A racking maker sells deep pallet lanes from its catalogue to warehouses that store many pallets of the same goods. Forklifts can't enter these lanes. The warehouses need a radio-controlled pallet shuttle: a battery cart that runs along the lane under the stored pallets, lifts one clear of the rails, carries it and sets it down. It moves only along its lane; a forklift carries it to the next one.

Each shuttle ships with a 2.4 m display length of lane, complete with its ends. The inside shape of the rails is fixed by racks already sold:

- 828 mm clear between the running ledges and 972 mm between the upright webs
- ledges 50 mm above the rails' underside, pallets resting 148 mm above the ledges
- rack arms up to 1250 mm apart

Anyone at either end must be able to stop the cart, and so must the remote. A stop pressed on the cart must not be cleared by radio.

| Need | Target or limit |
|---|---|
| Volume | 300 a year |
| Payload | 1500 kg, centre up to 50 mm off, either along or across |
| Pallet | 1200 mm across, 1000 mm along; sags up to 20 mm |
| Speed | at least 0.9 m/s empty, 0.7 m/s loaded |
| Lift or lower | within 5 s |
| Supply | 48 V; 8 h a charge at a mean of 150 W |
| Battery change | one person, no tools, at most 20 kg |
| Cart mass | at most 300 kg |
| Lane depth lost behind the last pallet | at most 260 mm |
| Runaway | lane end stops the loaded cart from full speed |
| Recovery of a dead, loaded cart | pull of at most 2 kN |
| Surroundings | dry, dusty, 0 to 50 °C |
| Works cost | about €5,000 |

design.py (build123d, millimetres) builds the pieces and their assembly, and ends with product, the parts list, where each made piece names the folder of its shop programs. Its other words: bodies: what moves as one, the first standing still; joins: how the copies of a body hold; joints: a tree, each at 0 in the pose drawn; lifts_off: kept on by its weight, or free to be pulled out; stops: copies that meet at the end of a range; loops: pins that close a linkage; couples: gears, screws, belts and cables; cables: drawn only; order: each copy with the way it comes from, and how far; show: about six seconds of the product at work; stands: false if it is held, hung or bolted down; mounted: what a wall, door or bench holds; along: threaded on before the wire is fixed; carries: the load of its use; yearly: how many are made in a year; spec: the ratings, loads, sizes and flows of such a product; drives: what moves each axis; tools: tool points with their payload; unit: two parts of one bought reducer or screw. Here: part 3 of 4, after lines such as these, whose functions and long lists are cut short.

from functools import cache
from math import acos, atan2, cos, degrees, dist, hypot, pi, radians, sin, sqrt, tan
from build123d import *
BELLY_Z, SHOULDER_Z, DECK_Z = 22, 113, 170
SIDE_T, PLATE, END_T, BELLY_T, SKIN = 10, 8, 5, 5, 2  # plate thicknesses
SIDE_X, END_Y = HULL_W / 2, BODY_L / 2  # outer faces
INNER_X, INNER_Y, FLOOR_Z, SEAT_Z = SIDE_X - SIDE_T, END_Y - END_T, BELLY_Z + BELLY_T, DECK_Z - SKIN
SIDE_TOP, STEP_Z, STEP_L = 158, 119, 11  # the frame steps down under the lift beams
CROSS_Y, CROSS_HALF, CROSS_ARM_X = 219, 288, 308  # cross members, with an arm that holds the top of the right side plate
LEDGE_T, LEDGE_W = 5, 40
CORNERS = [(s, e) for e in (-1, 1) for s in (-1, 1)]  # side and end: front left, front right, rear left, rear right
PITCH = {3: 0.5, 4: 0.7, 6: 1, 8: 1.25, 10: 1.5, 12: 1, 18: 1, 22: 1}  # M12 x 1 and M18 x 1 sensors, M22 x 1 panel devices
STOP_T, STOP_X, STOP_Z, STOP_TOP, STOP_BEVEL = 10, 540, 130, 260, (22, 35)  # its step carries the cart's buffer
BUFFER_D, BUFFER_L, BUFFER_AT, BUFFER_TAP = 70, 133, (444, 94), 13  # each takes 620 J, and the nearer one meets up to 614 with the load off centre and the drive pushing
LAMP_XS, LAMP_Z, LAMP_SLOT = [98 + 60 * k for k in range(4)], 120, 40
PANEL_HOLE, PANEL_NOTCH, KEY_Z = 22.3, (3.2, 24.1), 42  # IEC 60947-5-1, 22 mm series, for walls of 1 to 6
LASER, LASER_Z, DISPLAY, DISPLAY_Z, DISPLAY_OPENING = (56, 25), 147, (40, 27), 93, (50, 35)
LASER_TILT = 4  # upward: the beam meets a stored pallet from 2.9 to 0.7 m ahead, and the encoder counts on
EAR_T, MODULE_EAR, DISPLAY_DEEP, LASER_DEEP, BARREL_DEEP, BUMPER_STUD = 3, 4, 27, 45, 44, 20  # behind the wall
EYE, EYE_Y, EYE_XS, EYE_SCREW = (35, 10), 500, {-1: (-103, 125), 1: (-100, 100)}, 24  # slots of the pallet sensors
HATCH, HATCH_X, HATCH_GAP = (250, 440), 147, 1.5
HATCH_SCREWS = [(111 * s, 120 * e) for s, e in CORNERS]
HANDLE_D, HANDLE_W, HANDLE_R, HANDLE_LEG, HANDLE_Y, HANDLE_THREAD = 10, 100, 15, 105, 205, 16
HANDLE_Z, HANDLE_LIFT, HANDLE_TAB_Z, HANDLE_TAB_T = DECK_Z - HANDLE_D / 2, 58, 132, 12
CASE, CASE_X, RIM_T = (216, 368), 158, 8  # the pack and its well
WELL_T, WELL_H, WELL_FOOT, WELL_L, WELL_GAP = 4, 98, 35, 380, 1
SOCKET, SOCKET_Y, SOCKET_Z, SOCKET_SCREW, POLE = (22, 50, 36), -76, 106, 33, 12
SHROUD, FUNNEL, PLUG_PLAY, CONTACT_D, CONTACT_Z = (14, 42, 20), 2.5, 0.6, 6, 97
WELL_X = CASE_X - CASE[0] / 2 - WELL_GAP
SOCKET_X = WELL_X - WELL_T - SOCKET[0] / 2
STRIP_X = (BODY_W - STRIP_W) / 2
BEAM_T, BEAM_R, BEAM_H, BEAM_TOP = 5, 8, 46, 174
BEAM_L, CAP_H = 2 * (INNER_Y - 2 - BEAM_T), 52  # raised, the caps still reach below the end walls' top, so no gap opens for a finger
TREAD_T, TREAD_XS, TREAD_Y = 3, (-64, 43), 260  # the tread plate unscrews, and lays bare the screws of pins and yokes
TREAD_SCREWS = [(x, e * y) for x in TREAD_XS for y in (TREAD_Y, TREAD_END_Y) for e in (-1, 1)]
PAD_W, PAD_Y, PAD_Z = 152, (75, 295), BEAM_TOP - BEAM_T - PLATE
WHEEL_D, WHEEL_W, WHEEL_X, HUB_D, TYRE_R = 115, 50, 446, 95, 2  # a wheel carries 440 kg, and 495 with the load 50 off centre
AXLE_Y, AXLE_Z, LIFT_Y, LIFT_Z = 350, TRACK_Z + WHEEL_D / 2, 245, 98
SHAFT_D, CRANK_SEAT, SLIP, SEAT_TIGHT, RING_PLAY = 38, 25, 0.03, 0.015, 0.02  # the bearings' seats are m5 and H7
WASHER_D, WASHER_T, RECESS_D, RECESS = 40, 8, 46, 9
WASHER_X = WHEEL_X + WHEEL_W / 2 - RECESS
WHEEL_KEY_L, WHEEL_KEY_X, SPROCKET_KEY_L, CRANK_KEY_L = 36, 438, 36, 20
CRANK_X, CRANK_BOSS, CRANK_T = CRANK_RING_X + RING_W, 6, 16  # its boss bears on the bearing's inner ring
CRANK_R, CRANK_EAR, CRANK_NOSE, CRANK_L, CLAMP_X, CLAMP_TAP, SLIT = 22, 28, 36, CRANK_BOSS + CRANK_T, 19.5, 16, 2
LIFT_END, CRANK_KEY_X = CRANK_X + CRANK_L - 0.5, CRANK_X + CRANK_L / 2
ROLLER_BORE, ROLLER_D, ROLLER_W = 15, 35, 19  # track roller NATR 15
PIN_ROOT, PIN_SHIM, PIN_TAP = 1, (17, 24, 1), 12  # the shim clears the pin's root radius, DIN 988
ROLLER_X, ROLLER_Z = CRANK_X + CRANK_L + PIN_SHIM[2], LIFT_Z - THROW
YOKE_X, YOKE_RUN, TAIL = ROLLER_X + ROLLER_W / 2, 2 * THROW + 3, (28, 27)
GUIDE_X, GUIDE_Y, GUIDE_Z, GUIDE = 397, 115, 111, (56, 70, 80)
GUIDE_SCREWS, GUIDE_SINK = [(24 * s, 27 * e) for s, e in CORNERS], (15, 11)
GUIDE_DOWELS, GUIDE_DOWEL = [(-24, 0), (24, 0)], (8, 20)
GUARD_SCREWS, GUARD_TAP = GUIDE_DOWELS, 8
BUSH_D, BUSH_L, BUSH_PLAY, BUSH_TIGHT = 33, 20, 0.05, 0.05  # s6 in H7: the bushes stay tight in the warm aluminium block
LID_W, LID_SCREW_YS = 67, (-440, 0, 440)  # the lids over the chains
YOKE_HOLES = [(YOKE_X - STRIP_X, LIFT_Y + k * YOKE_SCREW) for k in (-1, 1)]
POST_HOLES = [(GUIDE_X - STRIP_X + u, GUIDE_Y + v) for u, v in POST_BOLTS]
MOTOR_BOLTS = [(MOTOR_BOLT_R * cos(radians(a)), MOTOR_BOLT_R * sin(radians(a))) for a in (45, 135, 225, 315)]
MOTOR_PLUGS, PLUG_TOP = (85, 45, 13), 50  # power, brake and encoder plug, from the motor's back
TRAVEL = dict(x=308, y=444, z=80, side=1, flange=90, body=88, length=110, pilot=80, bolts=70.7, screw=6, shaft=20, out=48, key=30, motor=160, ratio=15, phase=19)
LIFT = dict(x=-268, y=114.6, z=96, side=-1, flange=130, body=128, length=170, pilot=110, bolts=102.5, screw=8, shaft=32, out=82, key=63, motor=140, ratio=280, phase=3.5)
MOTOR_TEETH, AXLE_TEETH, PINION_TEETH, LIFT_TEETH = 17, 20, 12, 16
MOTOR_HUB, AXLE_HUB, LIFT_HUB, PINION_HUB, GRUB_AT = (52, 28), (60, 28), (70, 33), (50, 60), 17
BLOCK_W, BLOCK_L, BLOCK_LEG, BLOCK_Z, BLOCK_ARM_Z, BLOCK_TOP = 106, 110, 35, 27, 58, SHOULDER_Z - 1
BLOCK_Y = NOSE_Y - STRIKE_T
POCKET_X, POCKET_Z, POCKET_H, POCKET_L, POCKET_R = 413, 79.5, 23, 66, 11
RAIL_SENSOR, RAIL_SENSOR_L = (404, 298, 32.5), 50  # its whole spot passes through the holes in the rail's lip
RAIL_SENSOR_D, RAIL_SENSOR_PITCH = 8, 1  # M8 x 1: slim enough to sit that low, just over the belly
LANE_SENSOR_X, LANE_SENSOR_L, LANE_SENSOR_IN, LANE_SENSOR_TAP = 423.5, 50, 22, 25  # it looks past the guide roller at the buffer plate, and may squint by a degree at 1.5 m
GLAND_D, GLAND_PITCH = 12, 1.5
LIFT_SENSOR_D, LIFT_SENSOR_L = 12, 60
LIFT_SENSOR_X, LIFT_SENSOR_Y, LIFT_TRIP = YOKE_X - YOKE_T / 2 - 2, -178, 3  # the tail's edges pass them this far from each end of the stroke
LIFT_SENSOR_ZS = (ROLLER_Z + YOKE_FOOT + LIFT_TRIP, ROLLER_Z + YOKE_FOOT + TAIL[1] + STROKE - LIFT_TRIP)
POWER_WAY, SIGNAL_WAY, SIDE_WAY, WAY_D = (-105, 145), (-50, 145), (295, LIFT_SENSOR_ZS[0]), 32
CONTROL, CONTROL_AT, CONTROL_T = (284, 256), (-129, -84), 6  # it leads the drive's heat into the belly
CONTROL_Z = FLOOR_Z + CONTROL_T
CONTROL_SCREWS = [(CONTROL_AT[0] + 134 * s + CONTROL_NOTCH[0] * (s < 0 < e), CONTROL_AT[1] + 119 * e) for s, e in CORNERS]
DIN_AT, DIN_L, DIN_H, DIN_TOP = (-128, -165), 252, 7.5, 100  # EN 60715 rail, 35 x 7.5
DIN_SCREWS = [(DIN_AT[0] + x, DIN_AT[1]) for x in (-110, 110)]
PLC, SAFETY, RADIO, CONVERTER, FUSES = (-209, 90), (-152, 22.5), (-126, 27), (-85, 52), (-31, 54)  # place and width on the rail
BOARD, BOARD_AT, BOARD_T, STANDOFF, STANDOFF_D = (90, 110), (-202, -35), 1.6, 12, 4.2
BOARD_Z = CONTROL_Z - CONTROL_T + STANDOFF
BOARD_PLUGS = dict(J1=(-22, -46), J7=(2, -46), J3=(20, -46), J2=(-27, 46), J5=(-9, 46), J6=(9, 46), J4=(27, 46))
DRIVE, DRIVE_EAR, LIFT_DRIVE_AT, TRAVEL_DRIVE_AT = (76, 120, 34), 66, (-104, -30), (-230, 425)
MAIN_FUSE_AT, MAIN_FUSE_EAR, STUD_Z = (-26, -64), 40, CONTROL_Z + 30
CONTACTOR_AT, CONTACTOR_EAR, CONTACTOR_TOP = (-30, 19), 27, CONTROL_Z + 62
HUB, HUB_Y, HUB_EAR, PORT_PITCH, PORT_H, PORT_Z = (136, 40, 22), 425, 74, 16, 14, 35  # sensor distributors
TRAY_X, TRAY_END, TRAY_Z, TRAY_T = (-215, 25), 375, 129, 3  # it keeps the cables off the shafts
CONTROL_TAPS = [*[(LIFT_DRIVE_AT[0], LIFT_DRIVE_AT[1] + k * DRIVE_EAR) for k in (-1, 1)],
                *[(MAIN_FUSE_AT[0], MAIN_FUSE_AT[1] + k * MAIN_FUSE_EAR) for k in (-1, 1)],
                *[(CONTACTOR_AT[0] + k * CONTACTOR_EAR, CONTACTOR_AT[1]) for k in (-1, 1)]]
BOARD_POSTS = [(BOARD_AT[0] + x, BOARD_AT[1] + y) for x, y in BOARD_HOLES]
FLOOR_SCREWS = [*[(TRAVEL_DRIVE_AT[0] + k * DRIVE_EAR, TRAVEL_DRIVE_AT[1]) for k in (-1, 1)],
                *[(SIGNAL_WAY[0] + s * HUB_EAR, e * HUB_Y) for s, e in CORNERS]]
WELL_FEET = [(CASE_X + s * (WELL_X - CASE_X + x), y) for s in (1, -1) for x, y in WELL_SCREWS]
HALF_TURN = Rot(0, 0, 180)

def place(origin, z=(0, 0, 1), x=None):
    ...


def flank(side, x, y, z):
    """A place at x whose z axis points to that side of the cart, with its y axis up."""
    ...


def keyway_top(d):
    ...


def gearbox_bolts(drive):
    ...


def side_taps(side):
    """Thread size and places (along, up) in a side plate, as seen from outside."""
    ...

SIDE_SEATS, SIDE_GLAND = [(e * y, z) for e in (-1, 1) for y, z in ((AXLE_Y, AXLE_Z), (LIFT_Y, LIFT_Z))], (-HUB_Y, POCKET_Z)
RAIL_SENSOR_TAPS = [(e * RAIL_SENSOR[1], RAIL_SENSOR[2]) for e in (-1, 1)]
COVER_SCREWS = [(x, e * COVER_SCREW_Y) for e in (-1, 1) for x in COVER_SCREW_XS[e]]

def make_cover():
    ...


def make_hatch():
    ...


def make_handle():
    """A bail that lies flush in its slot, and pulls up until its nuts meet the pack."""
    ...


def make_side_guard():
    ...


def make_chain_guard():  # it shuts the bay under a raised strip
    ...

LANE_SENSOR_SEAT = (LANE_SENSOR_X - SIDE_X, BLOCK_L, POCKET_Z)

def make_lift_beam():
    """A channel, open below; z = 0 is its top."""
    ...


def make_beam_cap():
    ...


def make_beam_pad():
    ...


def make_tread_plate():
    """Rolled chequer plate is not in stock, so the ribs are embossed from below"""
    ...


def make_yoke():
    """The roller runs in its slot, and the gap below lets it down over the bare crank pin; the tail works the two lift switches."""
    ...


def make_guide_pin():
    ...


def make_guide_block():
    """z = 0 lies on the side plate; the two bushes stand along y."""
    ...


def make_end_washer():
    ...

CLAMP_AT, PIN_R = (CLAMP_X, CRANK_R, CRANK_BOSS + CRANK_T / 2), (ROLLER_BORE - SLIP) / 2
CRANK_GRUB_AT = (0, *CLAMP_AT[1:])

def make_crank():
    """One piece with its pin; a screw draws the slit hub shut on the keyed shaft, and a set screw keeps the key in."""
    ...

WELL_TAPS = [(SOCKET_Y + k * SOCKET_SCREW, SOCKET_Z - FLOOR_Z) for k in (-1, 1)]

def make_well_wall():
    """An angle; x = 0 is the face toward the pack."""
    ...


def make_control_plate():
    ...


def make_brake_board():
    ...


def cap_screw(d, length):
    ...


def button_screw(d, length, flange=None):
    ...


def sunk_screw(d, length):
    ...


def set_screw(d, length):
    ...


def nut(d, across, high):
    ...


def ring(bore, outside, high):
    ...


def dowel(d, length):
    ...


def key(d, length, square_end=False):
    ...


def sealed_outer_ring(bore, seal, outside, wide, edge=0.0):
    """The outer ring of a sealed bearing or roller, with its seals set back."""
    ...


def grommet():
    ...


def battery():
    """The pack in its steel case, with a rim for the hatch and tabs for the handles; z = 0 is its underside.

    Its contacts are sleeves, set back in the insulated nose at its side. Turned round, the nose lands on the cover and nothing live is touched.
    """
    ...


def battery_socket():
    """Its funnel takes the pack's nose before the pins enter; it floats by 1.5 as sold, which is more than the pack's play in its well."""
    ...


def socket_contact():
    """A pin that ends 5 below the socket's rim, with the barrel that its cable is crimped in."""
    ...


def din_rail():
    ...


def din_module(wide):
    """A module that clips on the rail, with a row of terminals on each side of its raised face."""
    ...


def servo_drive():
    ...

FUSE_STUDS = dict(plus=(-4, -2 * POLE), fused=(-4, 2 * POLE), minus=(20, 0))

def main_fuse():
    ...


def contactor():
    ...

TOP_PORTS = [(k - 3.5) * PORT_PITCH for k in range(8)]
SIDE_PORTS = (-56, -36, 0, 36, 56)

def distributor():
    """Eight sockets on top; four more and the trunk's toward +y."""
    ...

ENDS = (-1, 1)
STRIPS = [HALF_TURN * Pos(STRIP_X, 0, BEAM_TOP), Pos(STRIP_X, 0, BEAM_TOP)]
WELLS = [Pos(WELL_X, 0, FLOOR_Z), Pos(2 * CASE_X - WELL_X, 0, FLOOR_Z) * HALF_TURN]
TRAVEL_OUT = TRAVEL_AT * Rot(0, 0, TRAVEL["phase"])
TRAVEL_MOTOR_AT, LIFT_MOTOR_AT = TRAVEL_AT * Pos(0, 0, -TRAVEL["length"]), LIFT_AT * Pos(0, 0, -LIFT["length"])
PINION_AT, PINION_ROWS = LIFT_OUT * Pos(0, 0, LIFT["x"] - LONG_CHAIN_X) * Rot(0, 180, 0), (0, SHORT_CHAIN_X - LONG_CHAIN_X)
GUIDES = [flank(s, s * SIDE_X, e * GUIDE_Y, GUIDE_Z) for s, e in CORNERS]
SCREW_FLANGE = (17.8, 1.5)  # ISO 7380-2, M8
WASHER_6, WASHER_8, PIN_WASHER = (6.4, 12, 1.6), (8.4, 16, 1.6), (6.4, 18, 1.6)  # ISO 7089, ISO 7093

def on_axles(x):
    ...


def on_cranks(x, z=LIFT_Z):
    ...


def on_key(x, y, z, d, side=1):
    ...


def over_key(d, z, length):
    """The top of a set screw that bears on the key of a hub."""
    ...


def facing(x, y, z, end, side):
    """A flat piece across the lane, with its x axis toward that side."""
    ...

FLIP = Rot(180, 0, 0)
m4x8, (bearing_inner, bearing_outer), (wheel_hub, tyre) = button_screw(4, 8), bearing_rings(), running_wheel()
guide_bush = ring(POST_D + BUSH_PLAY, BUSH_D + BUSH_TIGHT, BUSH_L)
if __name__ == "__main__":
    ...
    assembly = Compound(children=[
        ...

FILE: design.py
        *[at * tyre for at in on_axles(WHEEL_X)],  # Tyre
        *[at * make_end_washer() for at in on_axles(WASHER_X)],  # End washer
        *[at * sunk_screw(10, 25) for at in on_axles(WASHER_X + WASHER_T)],  # Wheel screw, thread lock
        *[on_key(s * CRANK_KEY_X, e * LIFT_Y, LIFT_Z, CRANK_SEAT, s) * key(CRANK_SEAT, CRANK_KEY_L, True) for s, e in CORNERS],  # Crank key
        *[at * make_crank() for at in on_cranks(CRANK_X)],  # Crank
        *[at * place(CLAMP_AT, (0, 1, 0)) * cap_screw(8, 35) for at in on_cranks(CRANK_X)],  # Clamp screw
        *[at * over_key(CRANK_SEAT, CRANK_GRUB_AT[2], 10) * set_screw(6, 10) for at in on_cranks(CRANK_X)],  # Crank set screw, thread lock
        *[at * ring(*PIN_SHIM) for at in on_cranks(CRANK_X + CRANK_L, ROLLER_Z)],  # Pin shim
        *[at * ring(ROLLER_BORE, 24, ROLLER_W) for at in on_cranks(ROLLER_X, ROLLER_Z)],  # Track roller inner ring
        *[at * sealed_outer_ring(24.1, 27, ROLLER_D, ROLLER_W, 0.5) for at in on_cranks(ROLLER_X, ROLLER_Z)],  # Track roller
        *[at * ring(*PIN_WASHER) for at in on_cranks(ROLLER_X + ROLLER_W, ROLLER_Z)],  # Pin washer
        *[at * button_screw(6, 12) for at in on_cranks(ROLLER_X + ROLLER_W + PIN_WASHER[2], ROLLER_Z)],  # Track roller screw, thread lock

        *[at * make_guide_block() for at in GUIDES],  # Guide block
        *[Pos(s * GUIDE_X, e * GUIDE_Y, GUIDE_Z + z) * guide_bush for s, e in CORNERS for z in (-GUIDE[2] / 2, GUIDE[2] / 2 - BUSH_L)],  # Guide bush
        *[at * Pos(u, v, GUIDE[0] - GUIDE_SINK[1]) * cap_screw(8, 55) for at in GUIDES for u, v in GUIDE_SCREWS],  # Guide screw
        *[at * Pos(u, v, -SIDE_T) * dowel(*GUIDE_DOWEL) for at in GUIDES for u, v in GUIDE_DOWELS],  # Guide dowel
        *[flank(s, s * (SIDE_X + GUIDE[0]), 0, 0) * make_side_guard() for s in (-1, 1)],  # Side guard
        *[at * Pos(u, v, GUIDE[0] + SKIN) * m4x8 for at in GUIDES for u, v in GUARD_SCREWS],  # Guard screw, thread lock

        *[turn * Pos(SIDE_X, 0, SIDE_TOP) * make_chain_guard() for turn in (HALF_TURN, Location())],  # Chain guard
        *[Pos(s * (SIDE_X - SIDE_T / 2), y, SIDE_TOP + SKIN) * m4x8 for s in (-1, 1) for y in LID_SCREW_YS],  # Guard screw, thread lock
        *[flank(e, s * YOKE_X, e * LIFT_Y, ROLLER_Z) * make_yoke() for s, e in CORNERS],  # Yoke
        *[Pos(s * GUIDE_X, e * GUIDE_Y, PAD_Z) * make_guide_pin() for s, e in CORNERS],  # Guide pin
        *[at * make_lift_beam() for at in STRIPS],  # Lift beam
        *[facing(s * STRIP_X, (BEAM_L + BEAM_T) / 2, BEAM_TOP, e, s) * make_beam_cap() for s, e in CORNERS],  # Beam cap
        *[place((s * STRIP_X, 0, PAD_Z + PLATE / 2), (0, 0, s * e), (s, 0, 0)) * make_beam_pad() for s, e in CORNERS],  # Beam pad
        *[Pos(s * (STRIP_X + x), e * y, PAD_Z + PLATE) * button_screw(8, 20, SCREW_FLANGE) for s, e in CORNERS for x, y in YOKE_HOLES],  # Yoke screw, thread lock
        *[Pos(s * (STRIP_X + x), e * y, PAD_Z + PLATE) * button_screw(8, 16, SCREW_FLANGE) for s, e in CORNERS for x, y in POST_HOLES],  # Pin screw, thread lock
        *[at * make_tread_plate() for at in STRIPS],  # Tread plate
        *[at * Pos(x, y, TREAD_T) * sunk_screw(4, 8) for at in STRIPS for x, y in TREAD_SCREWS],  # Tread screw, thread lock

        *[facing(x, CROSS_Y, z, e, e) * grommet() for e in ENDS for x, z in (POWER_WAY, SIGNAL_WAY)],  # Grommet
        facing(SIDE_WAY[0], CROSS_Y, SIDE_WAY[1], -1, -1) * grommet(),  # Grommet-5
        Pos(0, 0, CONTROL_Z - CONTROL_T) * make_control_plate(),  # Control plate-1
        *[Pos(x, y, CONTROL_Z) * button_screw(4, 10) for x, y in CONTROL_SCREWS],  # Control plate screw, thread lock
        *[Pos(x, y, CONTROL_Z - CONTROL_T) * ring(3, STANDOFF_D, STANDOFF) for x, y in BOARD_POSTS],  # Standoff
        Pos(*BOARD_AT, BOARD_Z) * make_brake_board(),  # Brake board-1
        *[Pos(x, y, BOARD_Z + BOARD_T) * cap_screw(3, 6) for x, y in BOARD_POSTS],  # Board screw
        Pos(*DIN_AT, CONTROL_Z) * din_rail(),  # DIN rail-1
        *[Pos(x, y, CONTROL_Z + 1) * button_screw(4, 6) for x, y in DIN_SCREWS],  # DIN rail screw, thread lock
        Pos(PLC[0], DIN_AT[1], CONTROL_Z) * din_module(PLC[1]),  # PLC-1
        Pos(SAFETY[0], DIN_AT[1], CONTROL_Z) * din_module(SAFETY[1]),  # Safety relay-1
        Pos(RADIO[0], DIN_AT[1], CONTROL_Z) * din_module(RADIO[1]),  # Radio receiver-1
        Pos(CONVERTER[0], DIN_AT[1], CONTROL_Z) * din_module(CONVERTER[1]),  # DC converter-1
        Pos(FUSES[0], DIN_AT[1], CONTROL_Z) * din_module(FUSES[1]),  # Fuse holder-1
        Pos(*LIFT_DRIVE_AT, CONTROL_Z) * servo_drive(),  # Servo drive-1
        Pos(*TRAVEL_DRIVE_AT, FLOOR_Z) * Rot(0, 0, 90) * servo_drive(),  # Servo drive-2
        Pos(*MAIN_FUSE_AT, CONTROL_Z) * main_fuse(),  # Main fuse-1
        Pos(*CONTACTOR_AT, CONTROL_Z) * contactor(),  # Contactor-1
        *[Pos(x, y, CONTROL_Z + EAR_T) * m4x8 for x, y in CONTROL_TAPS],  # Device screw, thread lock
        *[place((SIGNAL_WAY[0], e * HUB_Y, FLOOR_Z), x=(-e, 0, 0)) * distributor() for e in ENDS],  # Distributor
        *[Pos(x, y, FLOOR_Z + EAR_T) * m4x8 for x, y in FLOOR_SCREWS],  # Floor screw, thread lock
        *[at * make_well_wall() for at in WELLS],  # Well wall
        *[Pos(x, y, FLOOR_Z + WELL_T) * m4x8 for x, y in WELL_FEET],  # Well screw, thread lock
        Pos(SOCKET_X, SOCKET_Y, SOCKET_Z) * battery_socket(),  # Battery socket-1
        *[Pos(SOCKET_X, SOCKET_Y + k * POLE, CONTACT_Z) * socket_contact() for k in (-1, 1)],  # Socket contact
        *[flank(-1, WELL_X - 2 * WELL_T, y, FLOOR_Z + z) * m4x8 for y, z in WELL_TAPS],  # Socket screw, thread lock

        Pos(0, 0, SEAT_Z) * make_cover(),  # Cover-1
        *[Pos(x, y, DECK_Z) * m4x8 for x, y in COVER_SCREWS],  # Cover screw
        Pos(CASE_X, 0, FLOOR_Z) * battery(),  # Battery-1
        Pos(HATCH_X, 0, SEAT_Z) * make_hatch(),  # Hatch-1
        *[Pos(HATCH_X + x, y, DECK_Z) * m4x8 for x, y in HATCH_SCREWS],  # Hatch screw
        *[Pos(HATCH_X, e * HANDLE_Y, HANDLE_Z) * make_handle() for e in ENDS],  # Handle
        *[Pos(HATCH_X + s * HANDLE_W / 2, e * HANDLE_Y, HANDLE_TAB_Z - HANDLE_LIFT) * FLIP * nut(HANDLE_D, 16, 11.4) for s, e in CORNERS],  # Handle nut
    ])


# ================================================================ cables
def run(d, finish, *corners):
    """A cable on the frame through these corners, each rounded to a little over three diameters."""
    corners = [Vector(p) for p in corners]
    ways = [(b - a).normalized() for a, b in zip(corners, corners[1:])]
    marks = [(corners[0], ways[0])]
    for corner, before, after in zip(corners[1:], ways, ways[1:]):
        back = 3.3 * d * tan(radians(before.get_angle(after)) / 2)
        marks += [(corner - before * back, before), (corner + after * back, after)]
    marks.append((corners[-1], ways[-1]))
    return {"d": d, "finish": finish, "through": [["frame", [round(v, 1) for v in p], [round(v, 3) for v in way]] for p, way in marks]}


def hop(d, finish, a, b, z, *via):
    """From one upright terminal to another, at height z."""
    return run(d, finish, a, (*a[:2], z), *via, (*b[:2], z), b)


def way(hole, end, dx=0, dz=0, leaving=True):
    """Two corners that lead straight through a grommet, out of the middle bay or into it."""
    return [(hole[0] + dx, end * (CROSS_Y + k), hole[1] + dz) for k in (-25, 45)][::1 if leaving else -1]


def din(module, dx, row, tier=0):
    return (module[0] + dx, DIN_AT[1] + (34 + 6 * tier) * row, DIN_TOP)


def board_plug(name):
    return (BOARD_AT[0] + BOARD_PLUGS[name][0], BOARD_AT[1] + BOARD_PLUGS[name][1], BOARD_Z + BOARD_T)


def fuse_stud(name):
    return (MAIN_FUSE_AT[0] + FUSE_STUDS[name][0], MAIN_FUSE_AT[1] + FUSE_STUDS[name][1], STUD_Z)


def contactor_stud(dx, dy):
    return (CONTACTOR_AT[0] + dx * POLE, CONTACTOR_AT[1] + dy * POLE, CONTACTOR_TOP)


def lift_drive(row, dy):
    return (LIFT_DRIVE_AT[0] + row * (DRIVE[0] - 20) / 2, LIFT_DRIVE_AT[1] + dy, CONTROL_Z + DRIVE[2])


def travel_drive(row, dx):
    return (TRAVEL_DRIVE_AT[0] + dx, TRAVEL_DRIVE_AT[1] + row * (DRIVE[0] - 20) / 2, FLOOR_Z + DRIVE[2])


def motor_plug(at, drive, k, out=0):
    return tuple((at * Pos(0, PLUG_TOP + out, MOTOR_PLUGS[k] - drive["motor"])).position)


def end_harness(e):
    """Lamps, display, lasers and sensors of one end to its distributor, and the trunk from there to the PLC."""
    x0, z, socket = SIGNAL_WAY[0], PORT_Z, FLOOR_Z + HUB[2] + PORT_H
    backs = [*[(-e * x, SWITCH_Y, LAMP_Z) for x in (LAMP_XS[2:] if e < 0 else LAMP_XS[:3])], (-e * 10, INNER_Y - DISPLAY_DEEP, DISPLAY_Z),
             (0, INNER_Y - LASER_DEEP, LASER_Z - LASER_DEEP * tan(radians(LASER_TILT))), *[(x, EYE_Y - 8, SEAT_Z - LEDGE_T - 11) for x in EYE_XS[e]]]
    ports, lane_port = (TOP_PORTS[:-1], TOP_PORTS[-1]) if e < 0 else (TOP_PORTS[1:], TOP_PORTS[0])
    leads = [run(4, GREY, (x, e * y, h), (x, e * (y - 16), h), (x0 + port, e * HUB_Y, h), (x0 + port, e * HUB_Y, socket)) for (x, y, h), port in zip(sorted(backs), ports)]
    tail = BLOCK_Y - BLOCK_L + LANE_SENSOR_IN - LANE_SENSOR_L
    leads += [run(4, GREY, (-e * LANE_SENSOR_X, e * tail, POCKET_Z), *[(x, e * HUB_Y, POCKET_Z) for x in (-e * LANE_SENSOR_X, x0 + lane_port)], (x0 + lane_port, e * HUB_Y, socket))]
    face = e * (HUB_Y - HUB[1] / 2 - PORT_H)
    leads += [run(4, GREY, (s * (RAIL_SENSOR[0] - RAIL_SENSOR_L), e * RAIL_SENSOR[1], RAIL_SENSOR[2]), (x0 + s * SIDE_PORTS[3], e * RAIL_SENSOR[1], z), (x0 + s * SIDE_PORTS[3], face, z)) for s in (-1, 1)]
    top, plc = SIGNAL_WAY[1] + 5, din(PLC, 30, e)
    inside = [(x0, DIN_AT[1], top), (*plc[:2], top)] if e < 0 else [(x0, 110, top), (x0 - 10, 65, top + 11), (*plc[:2], top + 11)]
    return [*leads, run(8, GREY, (x0, face, z), (x0, e * RAIL_SENSOR[1], z), (x0, e * RAIL_SENSOR[1], top), *inside, plc)]


def lift_sensor_lead(k):
    x, z, low = SIDE_WAY[0] + 8 * k - 4, LIFT_SENSOR_ZS[k], PORT_Z
    port, y = SIGNAL_WAY[0] + SIDE_PORTS[-1 if k else 0], -AXLE_Y + 20 * k
    down = [(x + 12, LIFT_SENSOR_Y, z), (x, LIFT_SENSOR_Y, SIDE_WAY[1])] if k else [(x, LIFT_SENSOR_Y, z)]
    return run(4, GREY, (LIFT_SENSOR_X - LIFT_SENSOR_L, LIFT_SENSOR_Y, z), *down, (x, -LIFT_Y - 20, SIDE_WAY[1]), (x, y, low + 14),
               (port, y, low + 14), (port, y - 22, low), (port, HUB[1] / 2 + PORT_H - HUB_Y, low))


def button_lead(k):
    """The contacts of the reset or stop button, and the reset's lamp, to the safety relay."""
    x, dx, z, relay = LAMP_XS[k], 14 * k - 7, SIGNAL_WAY[1] - 3, din(SAFETY, 7, -1, 1 - 2 * k)
    return run(4, RED if k else GREY, (x, -SWITCH_Y, LAMP_Z), (x, 20 - SWITCH_Y, LAMP_Z), (x, -TRAY_END - 15 + 12 * k, z), (SIGNAL_WAY[0] + dx, -AXLE_Y + 12 * k, z),
               (SIGNAL_WAY[0] + dx, -CROSS_Y + 30 + 12 * k, z), (*relay[:2], z), relay)


RED, BLACK, GREY, ORANGE, GREEN = "red plastic", "black rubber", "grey plastic", "orange plastic", "green plastic"
SWITCH_Y, SOCKET_FACE = INNER_Y - BARREL_DEEP, SOCKET_X - SOCKET[0] / 2
# Rails
#   48 V, 30 Ah pack with its own 80 A fuse -> socket -> 60 A main fuse -> contactor -> 32 A and 25 A fuses -> travel and lift drive (15 A and 13 A rated, 45 A peak).
#   48 V behind the main fuse -> 4 A fuse -> key switch -> converter -> 24 V, 2.5 A -> brake board J1 -> J7 -> PLC, safety relay, radio, the drives' logic, lamps and sensors.
#   24 V on the board -> J2 -> two contacts of the safety relay and two of the radio receiver, in series -> coils of contactor and brakes.
# Stop circuit
#   The latching mushrooms at the panel end and at the far end lie in series in both channels of the safety relay.
#   When it drops, both drives lose their STO inputs, the contactor opens, both brakes set, and its signal contact makes the PLC clear its commands.
#   It pulls in again only when the green button is let go and the contactor's mirror contact is shut; the PLC lifts a brake only once that drive holds torque.
#   The remote's stop is no part of that latched loop. The receiver's own stop contacts lie behind the relay's outputs, in the coils' supply and in both STO lines.
#   The remote's stop key or a lost link opens them, to the same effect, and the remote's start key shuts them again: the cart then waits for a new command.
#   Relay, receiver and PLC are fed ahead of the contactor and stay alive meanwhile, so nobody climbs into the rack; a stop pressed on the cart can't be undone by radio.
# Loads
#   Each motor and its encoder: its servo drive, by an orange power and a green encoder cable; each drive takes CANopen and 24 V from the PLC.
#   Travel brake: board J5. Lift brake: board J6. Contactor coil: board J4. Buzzer: on the board. The PLC switches all four through J3.
#   Lamps, display, distance laser, and lane-end, pallet and rail sensors of each end: that end's distributor, whose trunk goes to the PLC; the lift sensors use the front one.
#   Antenna: the radio receiver, by a coaxial lead.
cables = [
    run(7, RED, (SOCKET_FACE, SOCKET_Y - POLE, CONTACT_Z), (*fuse_stud("plus")[:2], CONTACT_Z), fuse_stud("plus")),
    run(7, BLACK, (SOCKET_FACE, SOCKET_Y + POLE, CONTACT_Z), (*fuse_stud("minus")[:2], CONTACT_Z), fuse_stud("minus")),
    hop(7, RED, fuse_stud("fused"), contactor_stud(0, -1), 124),
    hop(7, RED, contactor_stud(0, 1), din(FUSES, 10, -1), 158),
    hop(5, RED, fuse_stud("fused"), din(FUSES, -18, -1), 120),
    hop(6, RED, din(FUSES, 18, 1), lift_drive(1, -40), 128),
    hop(6, BLACK, fuse_stud("minus"), lift_drive(1, -25), 100),
    hop(6, RED, din(FUSES, 0, 1), travel_drive(-1, 25), POWER_WAY[1] + 5, (POWER_WAY[0] - 4, 70, POWER_WAY[1] + 5), way(POWER_WAY, 1, -4, 5)[1]),
    hop(6, BLACK, fuse_stud("minus"), travel_drive(-1, 40), POWER_WAY[1] + 5, (POWER_WAY[0] + 4, 70, POWER_WAY[1] + 5), way(POWER_WAY, 1, 4, 5)[1]),
    hop(3, BLACK, fuse_stud("minus"), din(CONVERTER, 15, -1), 114),
    *[run(3, RED, a, (*a[:2], POWER_WAY[1] - 6), *way(POWER_WAY, -1, dx, -6), (dx, -AXLE_Y - 40, POWER_WAY[1] - 6), (dx + 30, -SWITCH_Y + 30, KEY_Z + 30),
          (dx, -SWITCH_Y + 20, KEY_Z), (dx, -SWITCH_Y, KEY_Z)) for a, dx in ((din(FUSES, -18, 1), 4), (din(CONVERTER, 0, 1), -4))],
    hop(5, GREY, din(CONVERTER, -15, 1), board_plug("J1"), 122),
    hop(5, GREY, board_plug("J7"), din(PLC, -30, 1), 120),
    hop(5, GREY, din(PLC, 5, 1), board_plug("J3"), 128),
    hop(4, GREY, din(PLC, 15, -1), din(RADIO, 0, -1), 116),
    hop(4, GREY, board_plug("J4"), contactor_stud(-1, 0), 114),
    hop(5, GREY, din(PLC, 40, 1), lift_drive(-1, -35), 120),
    hop(5, GREY, din(PLC, 18, 1), travel_drive(1, -40), SIGNAL_WAY[1] - 2, (SIGNAL_WAY[0] - 7, 60, SIGNAL_WAY[1] - 2), way(SIGNAL_WAY, 1, -7, -2)[1]),
    button_lead(0), button_lead(1),
    run(4, RED, din(SAFETY, 7, 1, -1), (*din(SAFETY, 7, 1, -1)[:2], SIGNAL_WAY[1] - 2), (SIGNAL_WAY[0] + 7, 40, SIGNAL_WAY[1] - 2), way(SIGNAL_WAY, 1, 7, -2)[1],
        (15, AXLE_Y + 40, SIGNAL_WAY[1] - 2), (15, SWITCH_Y - 28, KEY_Z + 40), (0, SWITCH_Y - 28, KEY_Z), (0, SWITCH_Y, KEY_Z)),
    hop(4, GREY, din(SAFETY, -7, -1, -1), din(PLC, 0, -1, -1), 116),
    hop(5, RED, din(SAFETY, 0, -1, 1), din(RADIO, 9, -1, 1), 119),
    hop(4, RED, din(RADIO, -9, 1, 1), board_plug("J2"), 114),
    hop(3, RED, din(RADIO, 9, 1, 1), lift_drive(-1, -48), 112),
    hop(3, RED, din(RADIO, 9, 1, -1), travel_drive(1, -20), SIGNAL_WAY[1] - 6, (SIGNAL_WAY[0], 50, SIGNAL_WAY[1] - 6), way(SIGNAL_WAY, 1, 0, -6)[1]),
    hop(3, GREY, din(SAFETY, 7, 1, 1), contactor_stud(1, 0), 133),
    run(3, BLACK, din(RADIO, 0, 1), (*din(RADIO, 0, 1)[:2], POWER_WAY[1] - 5), *way(POWER_WAY, 1, -6, -5), (-LAMP_XS[3], TRAY_END + 15, POWER_WAY[1] - 5),
        (-LAMP_XS[3], HUB_Y, LAMP_Z), (-LAMP_XS[3], SWITCH_Y, LAMP_Z)),
    hop(8, ORANGE, motor_plug(TRAVEL_MOTOR_AT, TRAVEL, 0), travel_drive(-1, -10), 160),
    hop(5, GREEN, motor_plug(TRAVEL_MOTOR_AT, TRAVEL, 2), travel_drive(1, 30), 149),
    run(4, GREY, motor_plug(TRAVEL_MOTOR_AT, TRAVEL, 1), (*motor_plug(TRAVEL_MOTOR_AT, TRAVEL, 1)[:2], 146), *way(POWER_WAY, 1, 0, -4, False)[:1],
        (POWER_WAY[0], 60, POWER_WAY[1] - 4), (*board_plug("J5")[:2], POWER_WAY[1] - 4), board_plug("J5")),
    run(6, ORANGE, motor_plug(LIFT_MOTOR_AT, LIFT, 0), motor_plug(LIFT_MOTOR_AT, LIFT, 0, 15), (*lift_drive(1, 30)[:2], LIFT["z"]), lift_drive(1, 30)),
    run(4, GREY, motor_plug(LIFT_MOTOR_AT, LIFT, 1), motor_plug(LIFT_MOTOR_AT, LIFT, 1, 15), (LIFT_DRIVE_AT[0], 50, 116), (*board_plug("J6")[:2], 100), board_plug("J6")),
    run(5, GREEN, motor_plug(LIFT_MOTOR_AT, LIFT, 2), motor_plug(LIFT_MOTOR_AT, LIFT, 2, 20), (-60, 48, 126), (*lift_drive(-1, 30)[:2], 126), lift_drive(-1, 30)),
    *end_harness(-1), *end_harness(1), lift_sensor_lead(0), lift_sensor_lead(1),
]


# ================================================================ product
def n(name, *numbers):
    return [f"{name}-{k}" for k in numbers]


def nth(name, k, each):
    """The k-th set of so many copies."""
    return n(name, *range((k - 1) * each + 1, k * each + 1))


def put(copies, way=None, travel=60, **more):
    step = {"put": [copies] if isinstance(copies, str) else copies, **more}
    return {**step, "from": list(way), "travel": travel} if way else step


def aside(name, steps, way=None, travel=60, **more):
    """Steps on the bench, and the step that brings the result in."""
    return [{"group": name, "steps": steps}, put("@" + name, way, travel, **more)]


def copies_in(steps):
    return [c for step in steps for c in (copies_in(step["steps"]) if "group" in step else step["put"]) if not c.startswith("@")]


UP, DOWN, RIGHT, LEFT = (0, 0, 1), (0, 0, -1), (1, 0, 0), (-1, 0, 0)
FOUR = list(enumerate(CORNERS, 1))
BLOCKS = ["Left corner block-1", "Right corner block-1", "Right corner block-2", "Left corner block-2"]
STRIKES = ["Blind strike plate-1", "Strike plate-1", "Strike plate-2", "Blind strike plate-2"]
SHAFTS = ["Idler axle-1", "Idler axle-1", "Drive axle-1", "Drive axle-1", "Lift shaft-1", "Lift shaft-1", "Lift shaft-2", "Lift shaft-2"]
HOUSINGS = nth("Wheel housing", 1, 4) + nth("Crank housing", 1, 4)
CLIPPED = (2, 4, 5, 7)  # the locating bearings
PANELS = {-1: ["Reset button-1", "Emergency stop button-1", "Yellow lamp-1", "White lamp-1", "Key switch-1"],
          1: ["Green lamp-1", "Red lamp-1", "Yellow lamp-2", "Antenna-1", "Emergency stop button-2"]}
LAMPS = {"Green lamp": "#1f9a58", "Red lamp": "#d22f35", "Yellow lamp": "#f2d21c", "White lamp": "#e2f6ec"}


def corner_steps(k, s, e):
    roller = [put(n("Eccentric bush", k)), put(n("Guide roller bearing", k) + n("Guide roller", k), UP, 30), put(n("Roller washer", k), UP, 10)]
    block = [put(BLOCKS[k - 1]), put(n("Block dowel", k), (-s, 0, 0), 20), *aside(f"roller {k}", roller, (0, e, 0), 70),
             put(n("Roller screw", k), DOWN), put(STRIKES[k - 1], (0, e, 0), 20), put(nth("Strike screw, thread lock", k, 2), (0, e, 0), 20)]
    if s != e:
        block += [put(n("Lane-end sensor", k - 1), (0, -e, 0), 30), put(n("Lane-end sensor nut", k - 1), (0, -e, 0), 35)]
    return [*aside(f"corner {k}", block, (s, 0, 0), 130), put(nth("Block screw", k, 2), (-s, 0, 0), 30)]


def panel_steps(k, e):
    out, inward = (0, e, 0), (0, -e, 0)
    return [put(nth("Pallet sensor", k, 2), path=[[0, 0, -10], [0, -e * 60, 0]]), put(nth("Sensor screw", k, 4), UP, 20),
            put(n("Display window", k) + n("Laser window", k), out, 20), put(n("Fascia", k), out, 70), put(nth("Fascia screw, thread lock", k, 8), out, 20),
            put(n("Display", k) + n("Distance laser", k), inward), put(nth("Module screw, thread lock", k, 4), inward, 70),
            put(PANELS[e], out, 70), put(nth("Panel nut", k, 5), inward), put(nth("Bumper", k, 2), out, 25), put(nth("Bumper nut", k, 2), path=[[0, -e * 60, 0], [0, 0, 160]])]


def gearmotor_steps(name, k, side):
    back = (-side, 0, 0)
    return [put([f"{name} gearbox{part}-1" for part in ("", " output", " input")]), put([f"{name} motor-1", f"{name} rotor-1"], back, 50), put(nth("Motor screw", k, 4), back, 30)]


def shaft_steps(name, k, wheel, side):
    """The shaft slides in from the side, through its sprocket, which is held in place for it."""
    return [put(wheel, UP, 160), *aside(f"shaft {k}", [put(name), put(n("Sprocket key", k), UP, 20)], (side, 0, 0), 900), put(n("Set screw, thread lock", k + 1), UP, 30)]


def bearing_steps(k, s):
    screws = nth("Wheel housing screw", k, 4) if k <= 4 else nth("Crank housing screw", k - 4, 4)
    spacer, clip = ([put(n(name, CLIPPED.index(k) + 1), (-s, 0, 0))] if k in CLIPPED else [] for name in ("Bearing spacer", "Circlip"))
    unit = [put(HOUSINGS[k - 1]), *spacer, put(n("Bearing inner ring", k) + n("Bearing outer ring", k), (-s, 0, 0)), *clip]
    return [*aside(f"bearing {k}", unit, (s, 0, 0), 110), put(screws, (s, 0, 0), 30)]


def flank_steps(k, s):
    out = (s, 0, 0)
    guide = [put(n("Guide block", k)), put(n("Guide bush", 2 * k - 1), DOWN, 30), put(n("Guide bush", 2 * k), UP, 30), put(nth("Guide dowel", k, 2), (-s, 0, 0), 20)]
    return [put(n("Wheel key", k), UP, 15), put(n("Wheel hub", k) + n("Tyre", k), out, 70),
            put(n("End washer", k), out, 20), put(n("Wheel screw, thread lock", k), out, 30),
            put(n("Crank key", k), out, 30), put(n("Crank", k), out, 40), put(n("Clamp screw", k) + n("Crank set screw, thread lock", k), UP, 40),
            *aside(f"guide {k}", guide, out), put(nth("Guide screw", k, 4), out)]


def roller_steps(k, s):
    """The rollers go into the yokes once the strip is down on its guides."""
    out = (s, 0, 0)
    return [put(n("Pin shim", k), out, 25), put(n("Track roller inner ring", k) + n("Track roller", k), out, 25), put(n("Pin washer", k), out, 10), put(n("Track roller screw, thread lock", k), out, 20)]


def strip_steps(k):
    both = (k, k + 2)
    beam = [put(n("Lift beam", k)), put(n("Beam pad", *both), DOWN), put(n("Beam cap", k), (0, -1, 0), 20), put(n("Beam cap", k + 2), (0, 1, 0), 20),
            put(n("Guide pin", *both) + n("Yoke", *both), DOWN), put(nth("Yoke screw, thread lock", k, 2) + nth("Yoke screw, thread lock", k + 2, 2), UP, 30),
            put(nth("Pin screw, thread lock", k, 4) + nth("Pin screw, thread lock", k + 2, 4), UP, 30)]
    return [*aside(f"beam {k}", beam, UP, 160), put(n("Tread plate", k), UP, 20), put(nth("Tread screw, thread lock", k, len(TREAD_SCREWS)), UP, 20)]


frame_steps = [put("Belly plate-1"), put(["Left side plate-1", "Right side plate-1"], UP, 150), put(n("Cross member", 1, 2), UP, 160),
               put("Lift motor plate-1", UP, 160), put("End wall-1", (0, -1, 0)), put("End wall-2", (0, 1, 0)),
               put(["Travel motor plate-1", "Front ledge-1", "Rear ledge-1", *n("Cable tray", 1, 2), *n("Side brace", 1, 2)], UP, 160)]
travel_steps = [*gearmotor_steps("Travel", 1, 1), put("Gearbox slide-1", RIGHT), put(nth("Travel gearbox screw", 1, 4), RIGHT, 25),
                put("Motor sprocket-1", RIGHT, 50), put("Set screw, thread lock-1", TRAVEL_OUT.y_axis.direction, 30)]
lift_steps = [*gearmotor_steps("Lift", 2, -1), put("Lift slide-1", LEFT, 90), put(nth("Lift gearbox screw", 1, 4), LEFT, 25),
              put("Double sprocket-1", LEFT, 70), put("Short set screw, thread lock-1", PINION_AT.x_axis.direction, 30)]
control_steps = [put("Control plate-1"), put(nth("Standoff", 1, 4), DOWN, 20), put(["Brake board-1", "DIN rail-1", "Servo drive-1", "Main fuse-1", "Contactor-1"], UP),
                 put(nth("Board screw", 1, 4) + nth("DIN rail screw, thread lock", 1, 2) + nth("Device screw, thread lock", 1, 6), UP, 20),
                 put(["PLC-1", "Safety relay-1", "Radio receiver-1", "DC converter-1", "Fuse holder-1"], UP, 30)]
pack_steps = [put("Battery-1"), put(n("Handle", 1, 2), UP, 110), put(nth("Handle nut", 1, 4), DOWN, 20), put("Hatch-1", UP, 20), put(nth("Hatch screw", 1, 4), UP, 20)]
cart_steps = [
    *aside("frame", frame_steps),
    put(n("Grommet", 1, 2, 5), (0, 1, 0), 20), put(n("Grommet", 3, 4), (0, -1, 0), 20),
    *[step for k, (s, e) in FOUR for step in corner_steps(k, s, e)], *panel_steps(1, -1), *panel_steps(2, 1),
    put(n("Rail sensor", 1, 3), LEFT, 40), put(n("Rail sensor", 2, 4) + n("Lift sensor", 1, 2), RIGHT, 40),
    put(n("Rail sensor nut", 1, 3), LEFT, 45), put(n("Rail sensor nut", 2, 4) + n("Sensor nut", 1, 2), RIGHT, 45), put("Cable gland-1", RIGHT, 15), put("Cable gland-2", LEFT, 15),
    put(n("Chain slipper", 1, 2), path=[[0, -30, 0], [0, 0, 130]]), put(n("Slipper washer", 1, 2), LEFT, 10), put(n("Slipper screw", 1, 2), LEFT, 30),
    *aside("travel gearmotor", travel_steps, UP, 200), put(nth("Slide washer", 1, 4), LEFT, 10),
    *[put(nth("Slide screw", k, 2), path=[[-25, 0, 0], [0, 0, rise], [0, -60, 0], [0, 0, 60]]) for k, rise in ((1, 95), (2, 25))],
    *aside("lift gearmotor", lift_steps, path=[[4, 0, 0], [0, 0, 200]]), put(nth("Lift slide washer", 1, 4), RIGHT, 10), put(nth("Lift slide screw", 1, 4), RIGHT, 25),
    put("Idler axle-1", RIGHT, 900), *shaft_steps("Drive axle-1", 1, "Axle sprocket-1", 1),
    *shaft_steps("Lift shaft-1", 2, "Lift sprocket-1", -1), *shaft_steps("Lift shaft-2", 3, "Lift sprocket-2", -1),
    *[step for k, (s, e) in enumerate(CORNERS * 2, 1) for step in bearing_steps(k, s)],
    put(["Travel chain-1", "Long lift chain-1", "Short lift chain-1"], in_place="opened"),
    *[step for k, (s, e) in FOUR for step in flank_steps(k, s)],
    *aside("controls", control_steps, path=[[0, 4, 0], [0, 0, 160]]), put(nth("Control plate screw, thread lock", 1, 4), UP, 30),
    *aside("well", [put("Well wall-1"), put(["Battery socket-1", *n("Socket contact", 1, 2)], LEFT, 20), put(nth("Socket screw, thread lock", 1, 2), LEFT, 20)], path=[[WELL_FOOT, 0, 0], [0, 0, 160]]),
    put(["Well wall-2", "Servo drive-2", *n("Distributor", 1, 2)], UP, 160), put(nth("Well screw, thread lock", 1, 4) + nth("Floor screw, thread lock", 1, 6), UP, 20),
    put(n("Chain guard", 1, 2), UP, 20), put(n("Guard screw, thread lock", *range(9, 15)), UP, 20),
    *strip_steps(1), *strip_steps(2), *[step for k, (s, e) in FOUR for step in roller_steps(k, s)], put(n("Side guard", 1, 2), DOWN, 140),
    put(n("Guard screw, thread lock", 1, 2, 5, 6), LEFT, 20), put(n("Guard screw, thread lock", 3, 4, 7, 8), RIGHT, 20),
    put("Cover-1", UP, 30), put(nth("Cover screw", 1, 10), UP, 20), *aside("pack", pack_steps, UP, 160),
]
lane_steps = [put(n("Rail", 1, 2)), put(n("End stop", 1, 2), (0, -1, 0), 20), put(n("End stop", 3, 4), (0, 1, 0), 20), put(nth("Pallet stop", 1, 4), UP, 20),
              *[put(nth(name, k, 2), (0, -e, 0), 25) for name in ("Stop buffer", "Buffer plate", "Buffer screw, thread lock") for k, e in enumerate(ENDS, 1)]]


def axle_body(k, *more):
    both = (2 * k - 1, 2 * k)
    return [*more, *(c for name in ("Bearing inner ring", "Wheel key", "Wheel hub", "Tyre", "End washer", "Wheel screw, thread lock") for c in n(name, *both))]


def crank_body(k):
    both = (2 * k - 1, 2 * k)
    return [f"Lift shaft-{k}", f"Lift sprocket-{k}", f"Sprocket key-{k + 1}", f"Set screw, thread lock-{k + 2}", *nth("Bearing inner ring", k + 2, 2),
            *(c for name in ("Crank", "Crank key", "Clamp screw", "Crank set screw, thread lock", "Pin shim", "Track roller inner ring", "Pin washer", "Track roller screw, thread lock")
              for c in n(name, *both))]


moving = {
    "front axle": axle_body(1, "Idler axle-1"),
    "rear axle": axle_body(2, "Drive axle-1", "Axle sprocket-1", "Sprocket key-1", "Set screw, thread lock-2"),
    "travel output": ["Travel gearbox output-1", "Motor sprocket-1", "Set screw, thread lock-1"],
    "travel rotor": ["Travel rotor-1", "Travel gearbox input-1"],
    "front cranks": crank_body(1), "rear cranks": crank_body(2),
    "lift output": ["Lift gearbox output-1", "Double sprocket-1", "Short set screw, thread lock-1"],
    "lift rotor": ["Lift rotor-1", "Lift gearbox input-1"],
    "left strip": copies_in(strip_steps(1)), "right strip": copies_in(strip_steps(2)),
    **{f"track roller {k}": n("Track roller", k) for k, _ in FOUR}, **{f"guide roller {k}": n("Guide roller", k) for k, _ in FOUR},
    **{f"handle {k}": n("Handle", k) + nth("Handle nut", k, 2) for k in (1, 2)},
}


def made(name, material, finish, **more):
    return {name: {"folder": name.lower().replace(" ", "_"), "material": material, "finish": finish, **more}}


def bought(name, what, finish=None, grams=None, **more):
    return {name: {"bought": what, **({"finish": finish} if finish else {}), **({"grams": grams} if grams else {}), **more}}


def thread(male, d, start, end, pitch=None):
    return {"male": male, "d": d, "pitch": pitch or PITCH.get(d, 0.8), "from": list(start), "to": list(end)}


def gearmotor(name, drive, box, motor, box_grams, motor_kg):
    """box_grams: the gearbox's case with its gears, its output and its input."""
    taps = [thread(False, drive["screw"], (u, v, 0), (u, v, -14)) for u, v in gearbox_bolts(drive)]
    taps += [thread(False, 5, (u, v, -drive["length"]), (u, v, 20 - drive["length"])) for u, v in MOTOR_BOLTS]
    return {**bought(f"{name} gearbox", box, "aluminium", box_grams[0], threads=taps), **bought(f"{name} gearbox output", box, "steel", box_grams[1]),
            **bought(f"{name} gearbox input", box, "steel", box_grams[2]), **bought(f"{name} motor", motor, "black paint", motor_kg * 800),
            **bought(f"{name} rotor", motor, "steel", motor_kg * 200)}


def sensor_taps(side):
    taps = [(RAIL_SENSOR_D, RAIL_SENSOR_PITCH, RAIL_SENSOR_TAPS), (LIFT_SENSOR_D, PITCH[LIFT_SENSOR_D], side_taps(side).get(LIFT_SENSOR_D, [])), (GLAND_D, GLAND_PITCH, [SIDE_GLAND])]
    return [thread(False, d, (u, v, 0), (u, v, SIDE_T), pitch) for d, pitch, points in taps for u, v in points]

def hub_tap(bore, hub_d):
    return dict(material="steel C45", threads=[thread(False, 6, (0, hub_d / 2, GRUB_AT), (0, keyway_top(bore), GRUB_AT))])


def hinge(name, at, axis=RIGHT, on="frame", **more):
    return {"name": name, "type": "hinge", "on": on, "moves": name, "at": list(at), "axis": list(axis), **more}


def slide(name, at, travel, **more):
    return {"name": name, "type": "slide", "on": "frame", "moves": name, "at": list(at), "axis": list(UP), "range": [0, travel], **more}


S235, S355, DC01, C45, ALLOY, ALU = "mild steel S235", "structural steel S355", "steel DC01", "steel C45", "alloy steel 42CrMo4", "aluminium 5052-H32"
BODY_GREY, BLUE_GREY, BLACK_PAINT, ZINC, BLACKENED = "#d2d1cd paint", "#6f8192 paint", "#1e1e20 paint", "zinc steel", "blackened steel"
BARREL_THREAD = [thread(True, 22, (0, 0, 0), (0, 0, -END_T - 12))]
TRAVEL_RATIO, LIFT_RATIO, ROLLING = TRAVEL["ratio"] * AXLE_TEETH / MOTOR_TEETH, LIFT["ratio"] * LIFT_TEETH / PINION_TEETH, -degrees(2 / WHEEL_D)
WHEEL = "drive wheel 115 x 50, polyurethane 95 Shore A cast on a steel hub, bore 30 with keyway, 550 kg at 4 km/h"
FRAME_WELDS = [*[("Belly plate-1", c) for c in copies_in(frame_steps)[1:9]],
               *[(side, c) for side in ("Left side plate-1", "Right side plate-1") for c in n("End wall", 1, 2) + n("Cross member", 1, 2)],
               ("Lift motor plate-1", "Cross member-1"), ("Lift motor plate-1", "Cross member-2"), ("Travel motor plate-1", "End wall-2"),
               *[(brace, c) for brace in n("Side brace", 1, 2) for c in ("Left side plate-1", "Lift motor plate-1")],
               ("Front ledge-1", "End wall-1"), ("Rear ledge-1", "End wall-2"), *[(f"Cable tray-{k}", f"Cross member-{k}") for k in (1, 2)]]

product = {
    "name": "Radio pallet shuttle, two-way, 1500 kg",
    "yearly": 300,
    "pieces": {
        **made("Rail", S355, ZINC), **made("End stop", S235, ZINC), **made("Pallet stop", S235, ZINC), **made("Buffer plate", S235, "white paint"),
        **{k: v for name in ("Belly plate", "End wall", "Front ledge", "Rear ledge", "Cable tray", "Beam cap", "Well wall") for k, v in made(name, S235, BODY_GREY).items()},
        **{k: v for name in ("Cross member", "Side brace", "Travel motor plate", "Lift motor plate", "Lift beam", "Beam pad") for k, v in made(name, S355, BODY_GREY).items()},
        **made("Gearbox slide", S355, ZINC), **made("Lift slide", S355, ZINC),
        **made("Left side plate", S355, BODY_GREY, threads=sensor_taps(-1)), **made("Right side plate", S355, BODY_GREY, threads=sensor_taps(1)),
        **made("Cover", DC01, "#c3c4c1 paint"), **made("Hatch", DC01, "#c3c6c6 paint"),
        **made("Side guard", DC01, BODY_GREY), **made("Chain guard", DC01, BODY_GREY),
        **made("Fascia", ALU, BLUE_GREY), **made("Tread plate", ALU, "aluminium"), **made("Control plate", ALU, "aluminium"),
        **made("Display window", "acrylic", "#8c1216 plastic"), **made("Laser window", "acrylic", "#5a1418 plastic"),
        **made("Right corner block", S235, BLACK_PAINT, threads=[thread(False, 18, LANE_SENSOR_SEAT, Vector(LANE_SENSOR_SEAT) - (0, LANE_SENSOR_TAP, 0))]),
        **made("Left corner block", S235, BLACK_PAINT), **made("Strike plate", S235, BLACK_PAINT), **made("Blind strike plate", S235, BLACK_PAINT),
        **made("Eccentric bush", "free-cutting steel 11SMnPb30", BLACKENED), **made("End washer", "free-cutting steel 11SMnPb30", ZINC),
        **made("Drive axle", ALLOY, BLACKENED), **made("Idler axle", ALLOY, BLACKENED), **made("Lift shaft", ALLOY, BLACKENED),
        **made("Wheel housing", C45, BLACKENED), **made("Crank housing", C45, BLACKENED),
        **made("Crank", ALLOY, BLACKENED), **made("Yoke", "wear steel 450 HB", BLACKENED),
        **made("Guide block", "aluminium 6061-T6", "aluminium"), **made("Guide pin", ALLOY, "chrome"),
        **made("Chain slipper", "phosphor bronze", "bronze"), **made("Handle", "stainless steel 304", "stainless steel"),
        **made("Brake board", "FR4", "green plastic"),

        **gearmotor("Travel", TRAVEL, "planetary gearbox 90 mm, 15:1, 110 N m", "brushless servo motor 48 V 600 W 1.9 N m 3000 rpm with encoder and brake 3.2 N m", (2800, 920, 280), 3.5),
        **gearmotor("Lift", LIFT, "planetary gearbox 130 mm, 280:1, 450 N m", "brushless servo motor 48 V 500 W 1.6 N m 3000 rpm with encoder and brake 3.2 N m", (11400, 2000, 600), 3),
        **bought("Motor sprocket", "sprocket 08B-1, 17 teeth, bore 20 with keyway", BLACKENED, **hub_tap(TRAVEL["shaft"], MOTOR_HUB[0])),
        **bought("Axle sprocket", "sprocket 08B-1, 20 teeth, bore 38 with keyway", BLACKENED, **hub_tap(SHAFT_D, AXLE_HUB[0])),
        **bought("Lift sprocket", "sprocket 12A-1, 16 hardened teeth, face recessed 73 x 6.5, bore 38 with its keyway on a tooth's centre line within 0.5 degrees", BLACKENED,
                 **hub_tap(SHAFT_D, LIFT_HUB[0])),
        **bought("Double sprocket", "sprocket for two chains 12A-1, 12 hardened teeth in line, bore 32 with keyway", BLACKENED, material=C45,
                 threads=[thread(False, 6, *[(d / 2, 0, PINION_ROWS[1] / 2) for d in (PINION_HUB[0], LIFT["shaft"])])]),
        **bought("Travel chain", "roller chain 08B-1, 34 links", "steel", 300),
        **bought("Long lift chain", "roller chain 12A-1, shot-peened, 52 links, allowable pull 8.8 kN", "steel", 1490),
        **bought("Short lift chain", "roller chain 12A-1, shot-peened, 28 links, allowable pull 8.8 kN", "steel", 800),
        **bought("Wheel hub", WHEEL, ZINC, material=C45), **bought("Tyre", WHEEL, "#c8642a plastic", 195),
        **{k: v for name, grams in (("Bearing inner ring", 140), ("Bearing outer ring", 200))
           for k, v in bought(name, "sealed spherical roller bearing 22206-2RS, 30 x 62 x 25", "steel", grams).items()},
        **bought("Bearing spacer", "shim ring DIN 988 50 x 62 x 1.5", "steel", material=C45), **bought("Pin shim", "shim ring DIN 988 17 x 24 x 1", "steel", material=C45),
        **bought("Circlip", "circlip DIN 472 62 x 2", BLACKENED, material="spring steel", flexible=True),
        **bought("Track roller inner ring", "needle bearing track roller NATR15-PP, 15 x 35 x 19", "steel", 35),
        **bought("Track roller", "needle bearing track roller NATR15-PP, 15 x 35 x 19", "steel", 60),
        **bought("Guide roller bearing", "polyurethane guide roller 50 x 18 with ball bearing, bore 15", "steel", 25),
        **bought("Guide roller", "polyurethane guide roller 50 x 18 with ball bearing, bore 15", "#7a2c1c plastic", 65),
        **bought("Guide bush", "graphite-plugged bronze bush 25 x 33 x 20, outside s6", "bronze", material="phosphor bronze"),
        **bought("Sprocket key", "parallel key DIN 6885 A 10 x 8 x 36", "steel", material=C45), **bought("Wheel key", "parallel key DIN 6885 A 8 x 7 x 36", "steel", material=C45),
        **bought("Crank key", "parallel key DIN 6885 AB 8 x 7 x 20", "steel", material=C45),
        **bought("Bumper", "rubber buffer 32 x 66 with M8 stud", "black rubber", 70, threads=[thread(True, 8, (0, 0, 0), (0, 0, -BUMPER_STUD))]),
        **bought("Stop buffer", "cellular polyurethane buffer 70 x 133 between bonded steel discs, with M10 stud and M10 nut, 620 J", "black rubber", 530,
                 threads=[thread(True, 10, (0, 0, 0), (0, 0, -STOP_T)), thread(False, 10, (0, 0, BUFFER_L), (0, 0, BUFFER_L - BUFFER_TAP))]),
        **bought("Grommet", "grommet for a 32 hole in 8 mm plate", "black rubber", material="rubber EPDM"),
        **bought("Roller washer", "large washer ISO 7093 8.4 x 24 x 2", ZINC, material=S235), **bought("Pin washer", "large washer ISO 7093 6.4 x 18 x 1.6", ZINC, material=S235),

        **bought("Battery", "lithium iron phosphate battery 48 V 30 Ah in a steel case, with protection board, thermistor, 80 A fuse and touch-proof contacts", "#2c3e5c paint", 14000,
                 threads=[thread(False, 4, (HATCH_X - CASE_X + u, v, SEAT_Z - FLOOR_Z), (HATCH_X - CASE_X + u, v, SEAT_Z - FLOOR_Z - RIM_T)) for u, v in HATCH_SCREWS]),
        **bought("Battery socket", "two-pole blind-mate socket 75 A", "red plastic", 40), **bought("Socket contact", "two-pole blind-mate socket 75 A", "brass", 10),
        **bought("Main fuse", "bolt-down fuse 58 V 60 A in a holder with a minus stud", "black plastic", 120),
        **bought("Contactor", "DC contactor 100 A, makes 650 A, with mirror contact, coil 24 V 4 W", "black plastic", 350),
        **bought("Fuse holder", "DIN rail fuse holder, three poles, with fuses 32 A, 25 A and 4 A", "white plastic", 180),
        **bought("DC converter", "DIN rail DC converter 48 V to 24 V 60 W", "grey plastic", 220),
        **bought("PLC", "compact PLC 24 V with CANopen, 16 inputs and 16 outputs", "dark grey plastic", 420),
        **bought("Safety relay", "two-channel safety relay 24 V 2 W with monitored reset, four safety contacts and a signal contact", "yellow plastic", 190),
        **bought("Radio receiver", "two-way radio receiver 433 MHz 24 V with four force-guided stop contacts that the remote's start key resets, and antenna socket", "yellow plastic", 130),
        **bought("Antenna", "stub antenna 433 MHz for a 22 mm panel hole", "black plastic", 50, threads=BARREL_THREAD),
        **bought("Servo drive", "servo drive 48 V, 20 A, 50 A peak, CANopen, with STO inputs and 24 V logic supply", "#2f5f9e paint", 420),
        **bought("DIN rail", "DIN rail TS 35 x 7.5", ZINC, material=DC01),
        **bought("Distributor", "sensor distributor box, 12 M8 sockets", "yellow plastic", 190),
        **bought("Display", "LED status display module 24 V", "black plastic", 45),
        **bought("Distance laser", "laser distance sensor 24 V, 0.05 to 10 m", "black plastic", 120),
        **bought("Pallet sensor", "photoelectric sensor 24 V with background suppression", "black plastic", 25,
                 threads=[thread(False, 3, (k * EYE_SCREW, 0, 0), (k * EYE_SCREW, 0, -8)) for k in (-1, 1)]),
        **bought("Lane-end sensor", "laser distance sensor M18 x 1, 24 V, 0.05 to 2 m", "chrome", 50, threads=[thread(True, 18, (0, 0, 0), (0, 0, -LANE_SENSOR_L))]),
        **bought("Lane-end sensor nut", "sensor nut M18 x 1", "nickel", 8, threads=[thread(False, 18, (0, 0, 0), (0, 0, 4))]),
        **bought("Rail sensor", "photoelectric sensor M8 x 1, 24 V, with background suppression, 7 to 30 mm, spot 3 mm", "chrome", 15,
                 threads=[thread(True, RAIL_SENSOR_D, (0, 0, 0), (0, 0, -RAIL_SENSOR_L), RAIL_SENSOR_PITCH)]),
        **bought("Lift sensor", "inductive sensor M12 x 1, 24 V, 4 mm", "chrome", 30, threads=[thread(True, LIFT_SENSOR_D, (0, 0, 0), (0, 0, -LIFT_SENSOR_L))]),
        **{k: v for name, colour in LAMPS.items()
           for k, v in bought(name, f"LED indicator 22 mm 24 V 0.5 W, {name.split()[0].lower()}", colour + " plastic", 20, threads=BARREL_THREAD).items()},
        **bought("Reset button", "lit push button 22 mm 24 V 0.5 W, green, normally open", LAMPS["Green lamp"] + " plastic", 25, threads=BARREL_THREAD),
        **bought("Key switch", "key switch 22 mm, 60 V 5 A, with its key", "nickel", 70, threads=BARREL_THREAD),
        **bought("Emergency stop button", "emergency stop button 22 mm, latching, two contacts normally closed", "red plastic", 50, threads=BARREL_THREAD),
        **bought("Panel nut", "panel nut M22 x 1", "black plastic", 3, threads=[thread(False, 22, (0, 0, 0), (0, 0, 5))]),

        **{name: {"bought": "ISO7380 M4x8", "finish": ZINC} for name in ("Fascia screw, thread lock", "Cover screw", "Hatch screw")},
        **bought("Tread screw, thread lock", "ISO10642 M4x8", ZINC), **bought("Strike screw, thread lock", "ISO10642 M4x10", ZINC),
        **{k: v for name, length in (("Pin screw, thread lock", 16), ("Yoke screw, thread lock", 20))
           for k, v in bought(name, f"flanged button head screw ISO 7380-2 M8 x {length}, 10.9", BLACKENED, material="bolt steel 23MnB4", threads=[thread(True, 8, (0, 0, 0), (0, 0, -length))]).items()},
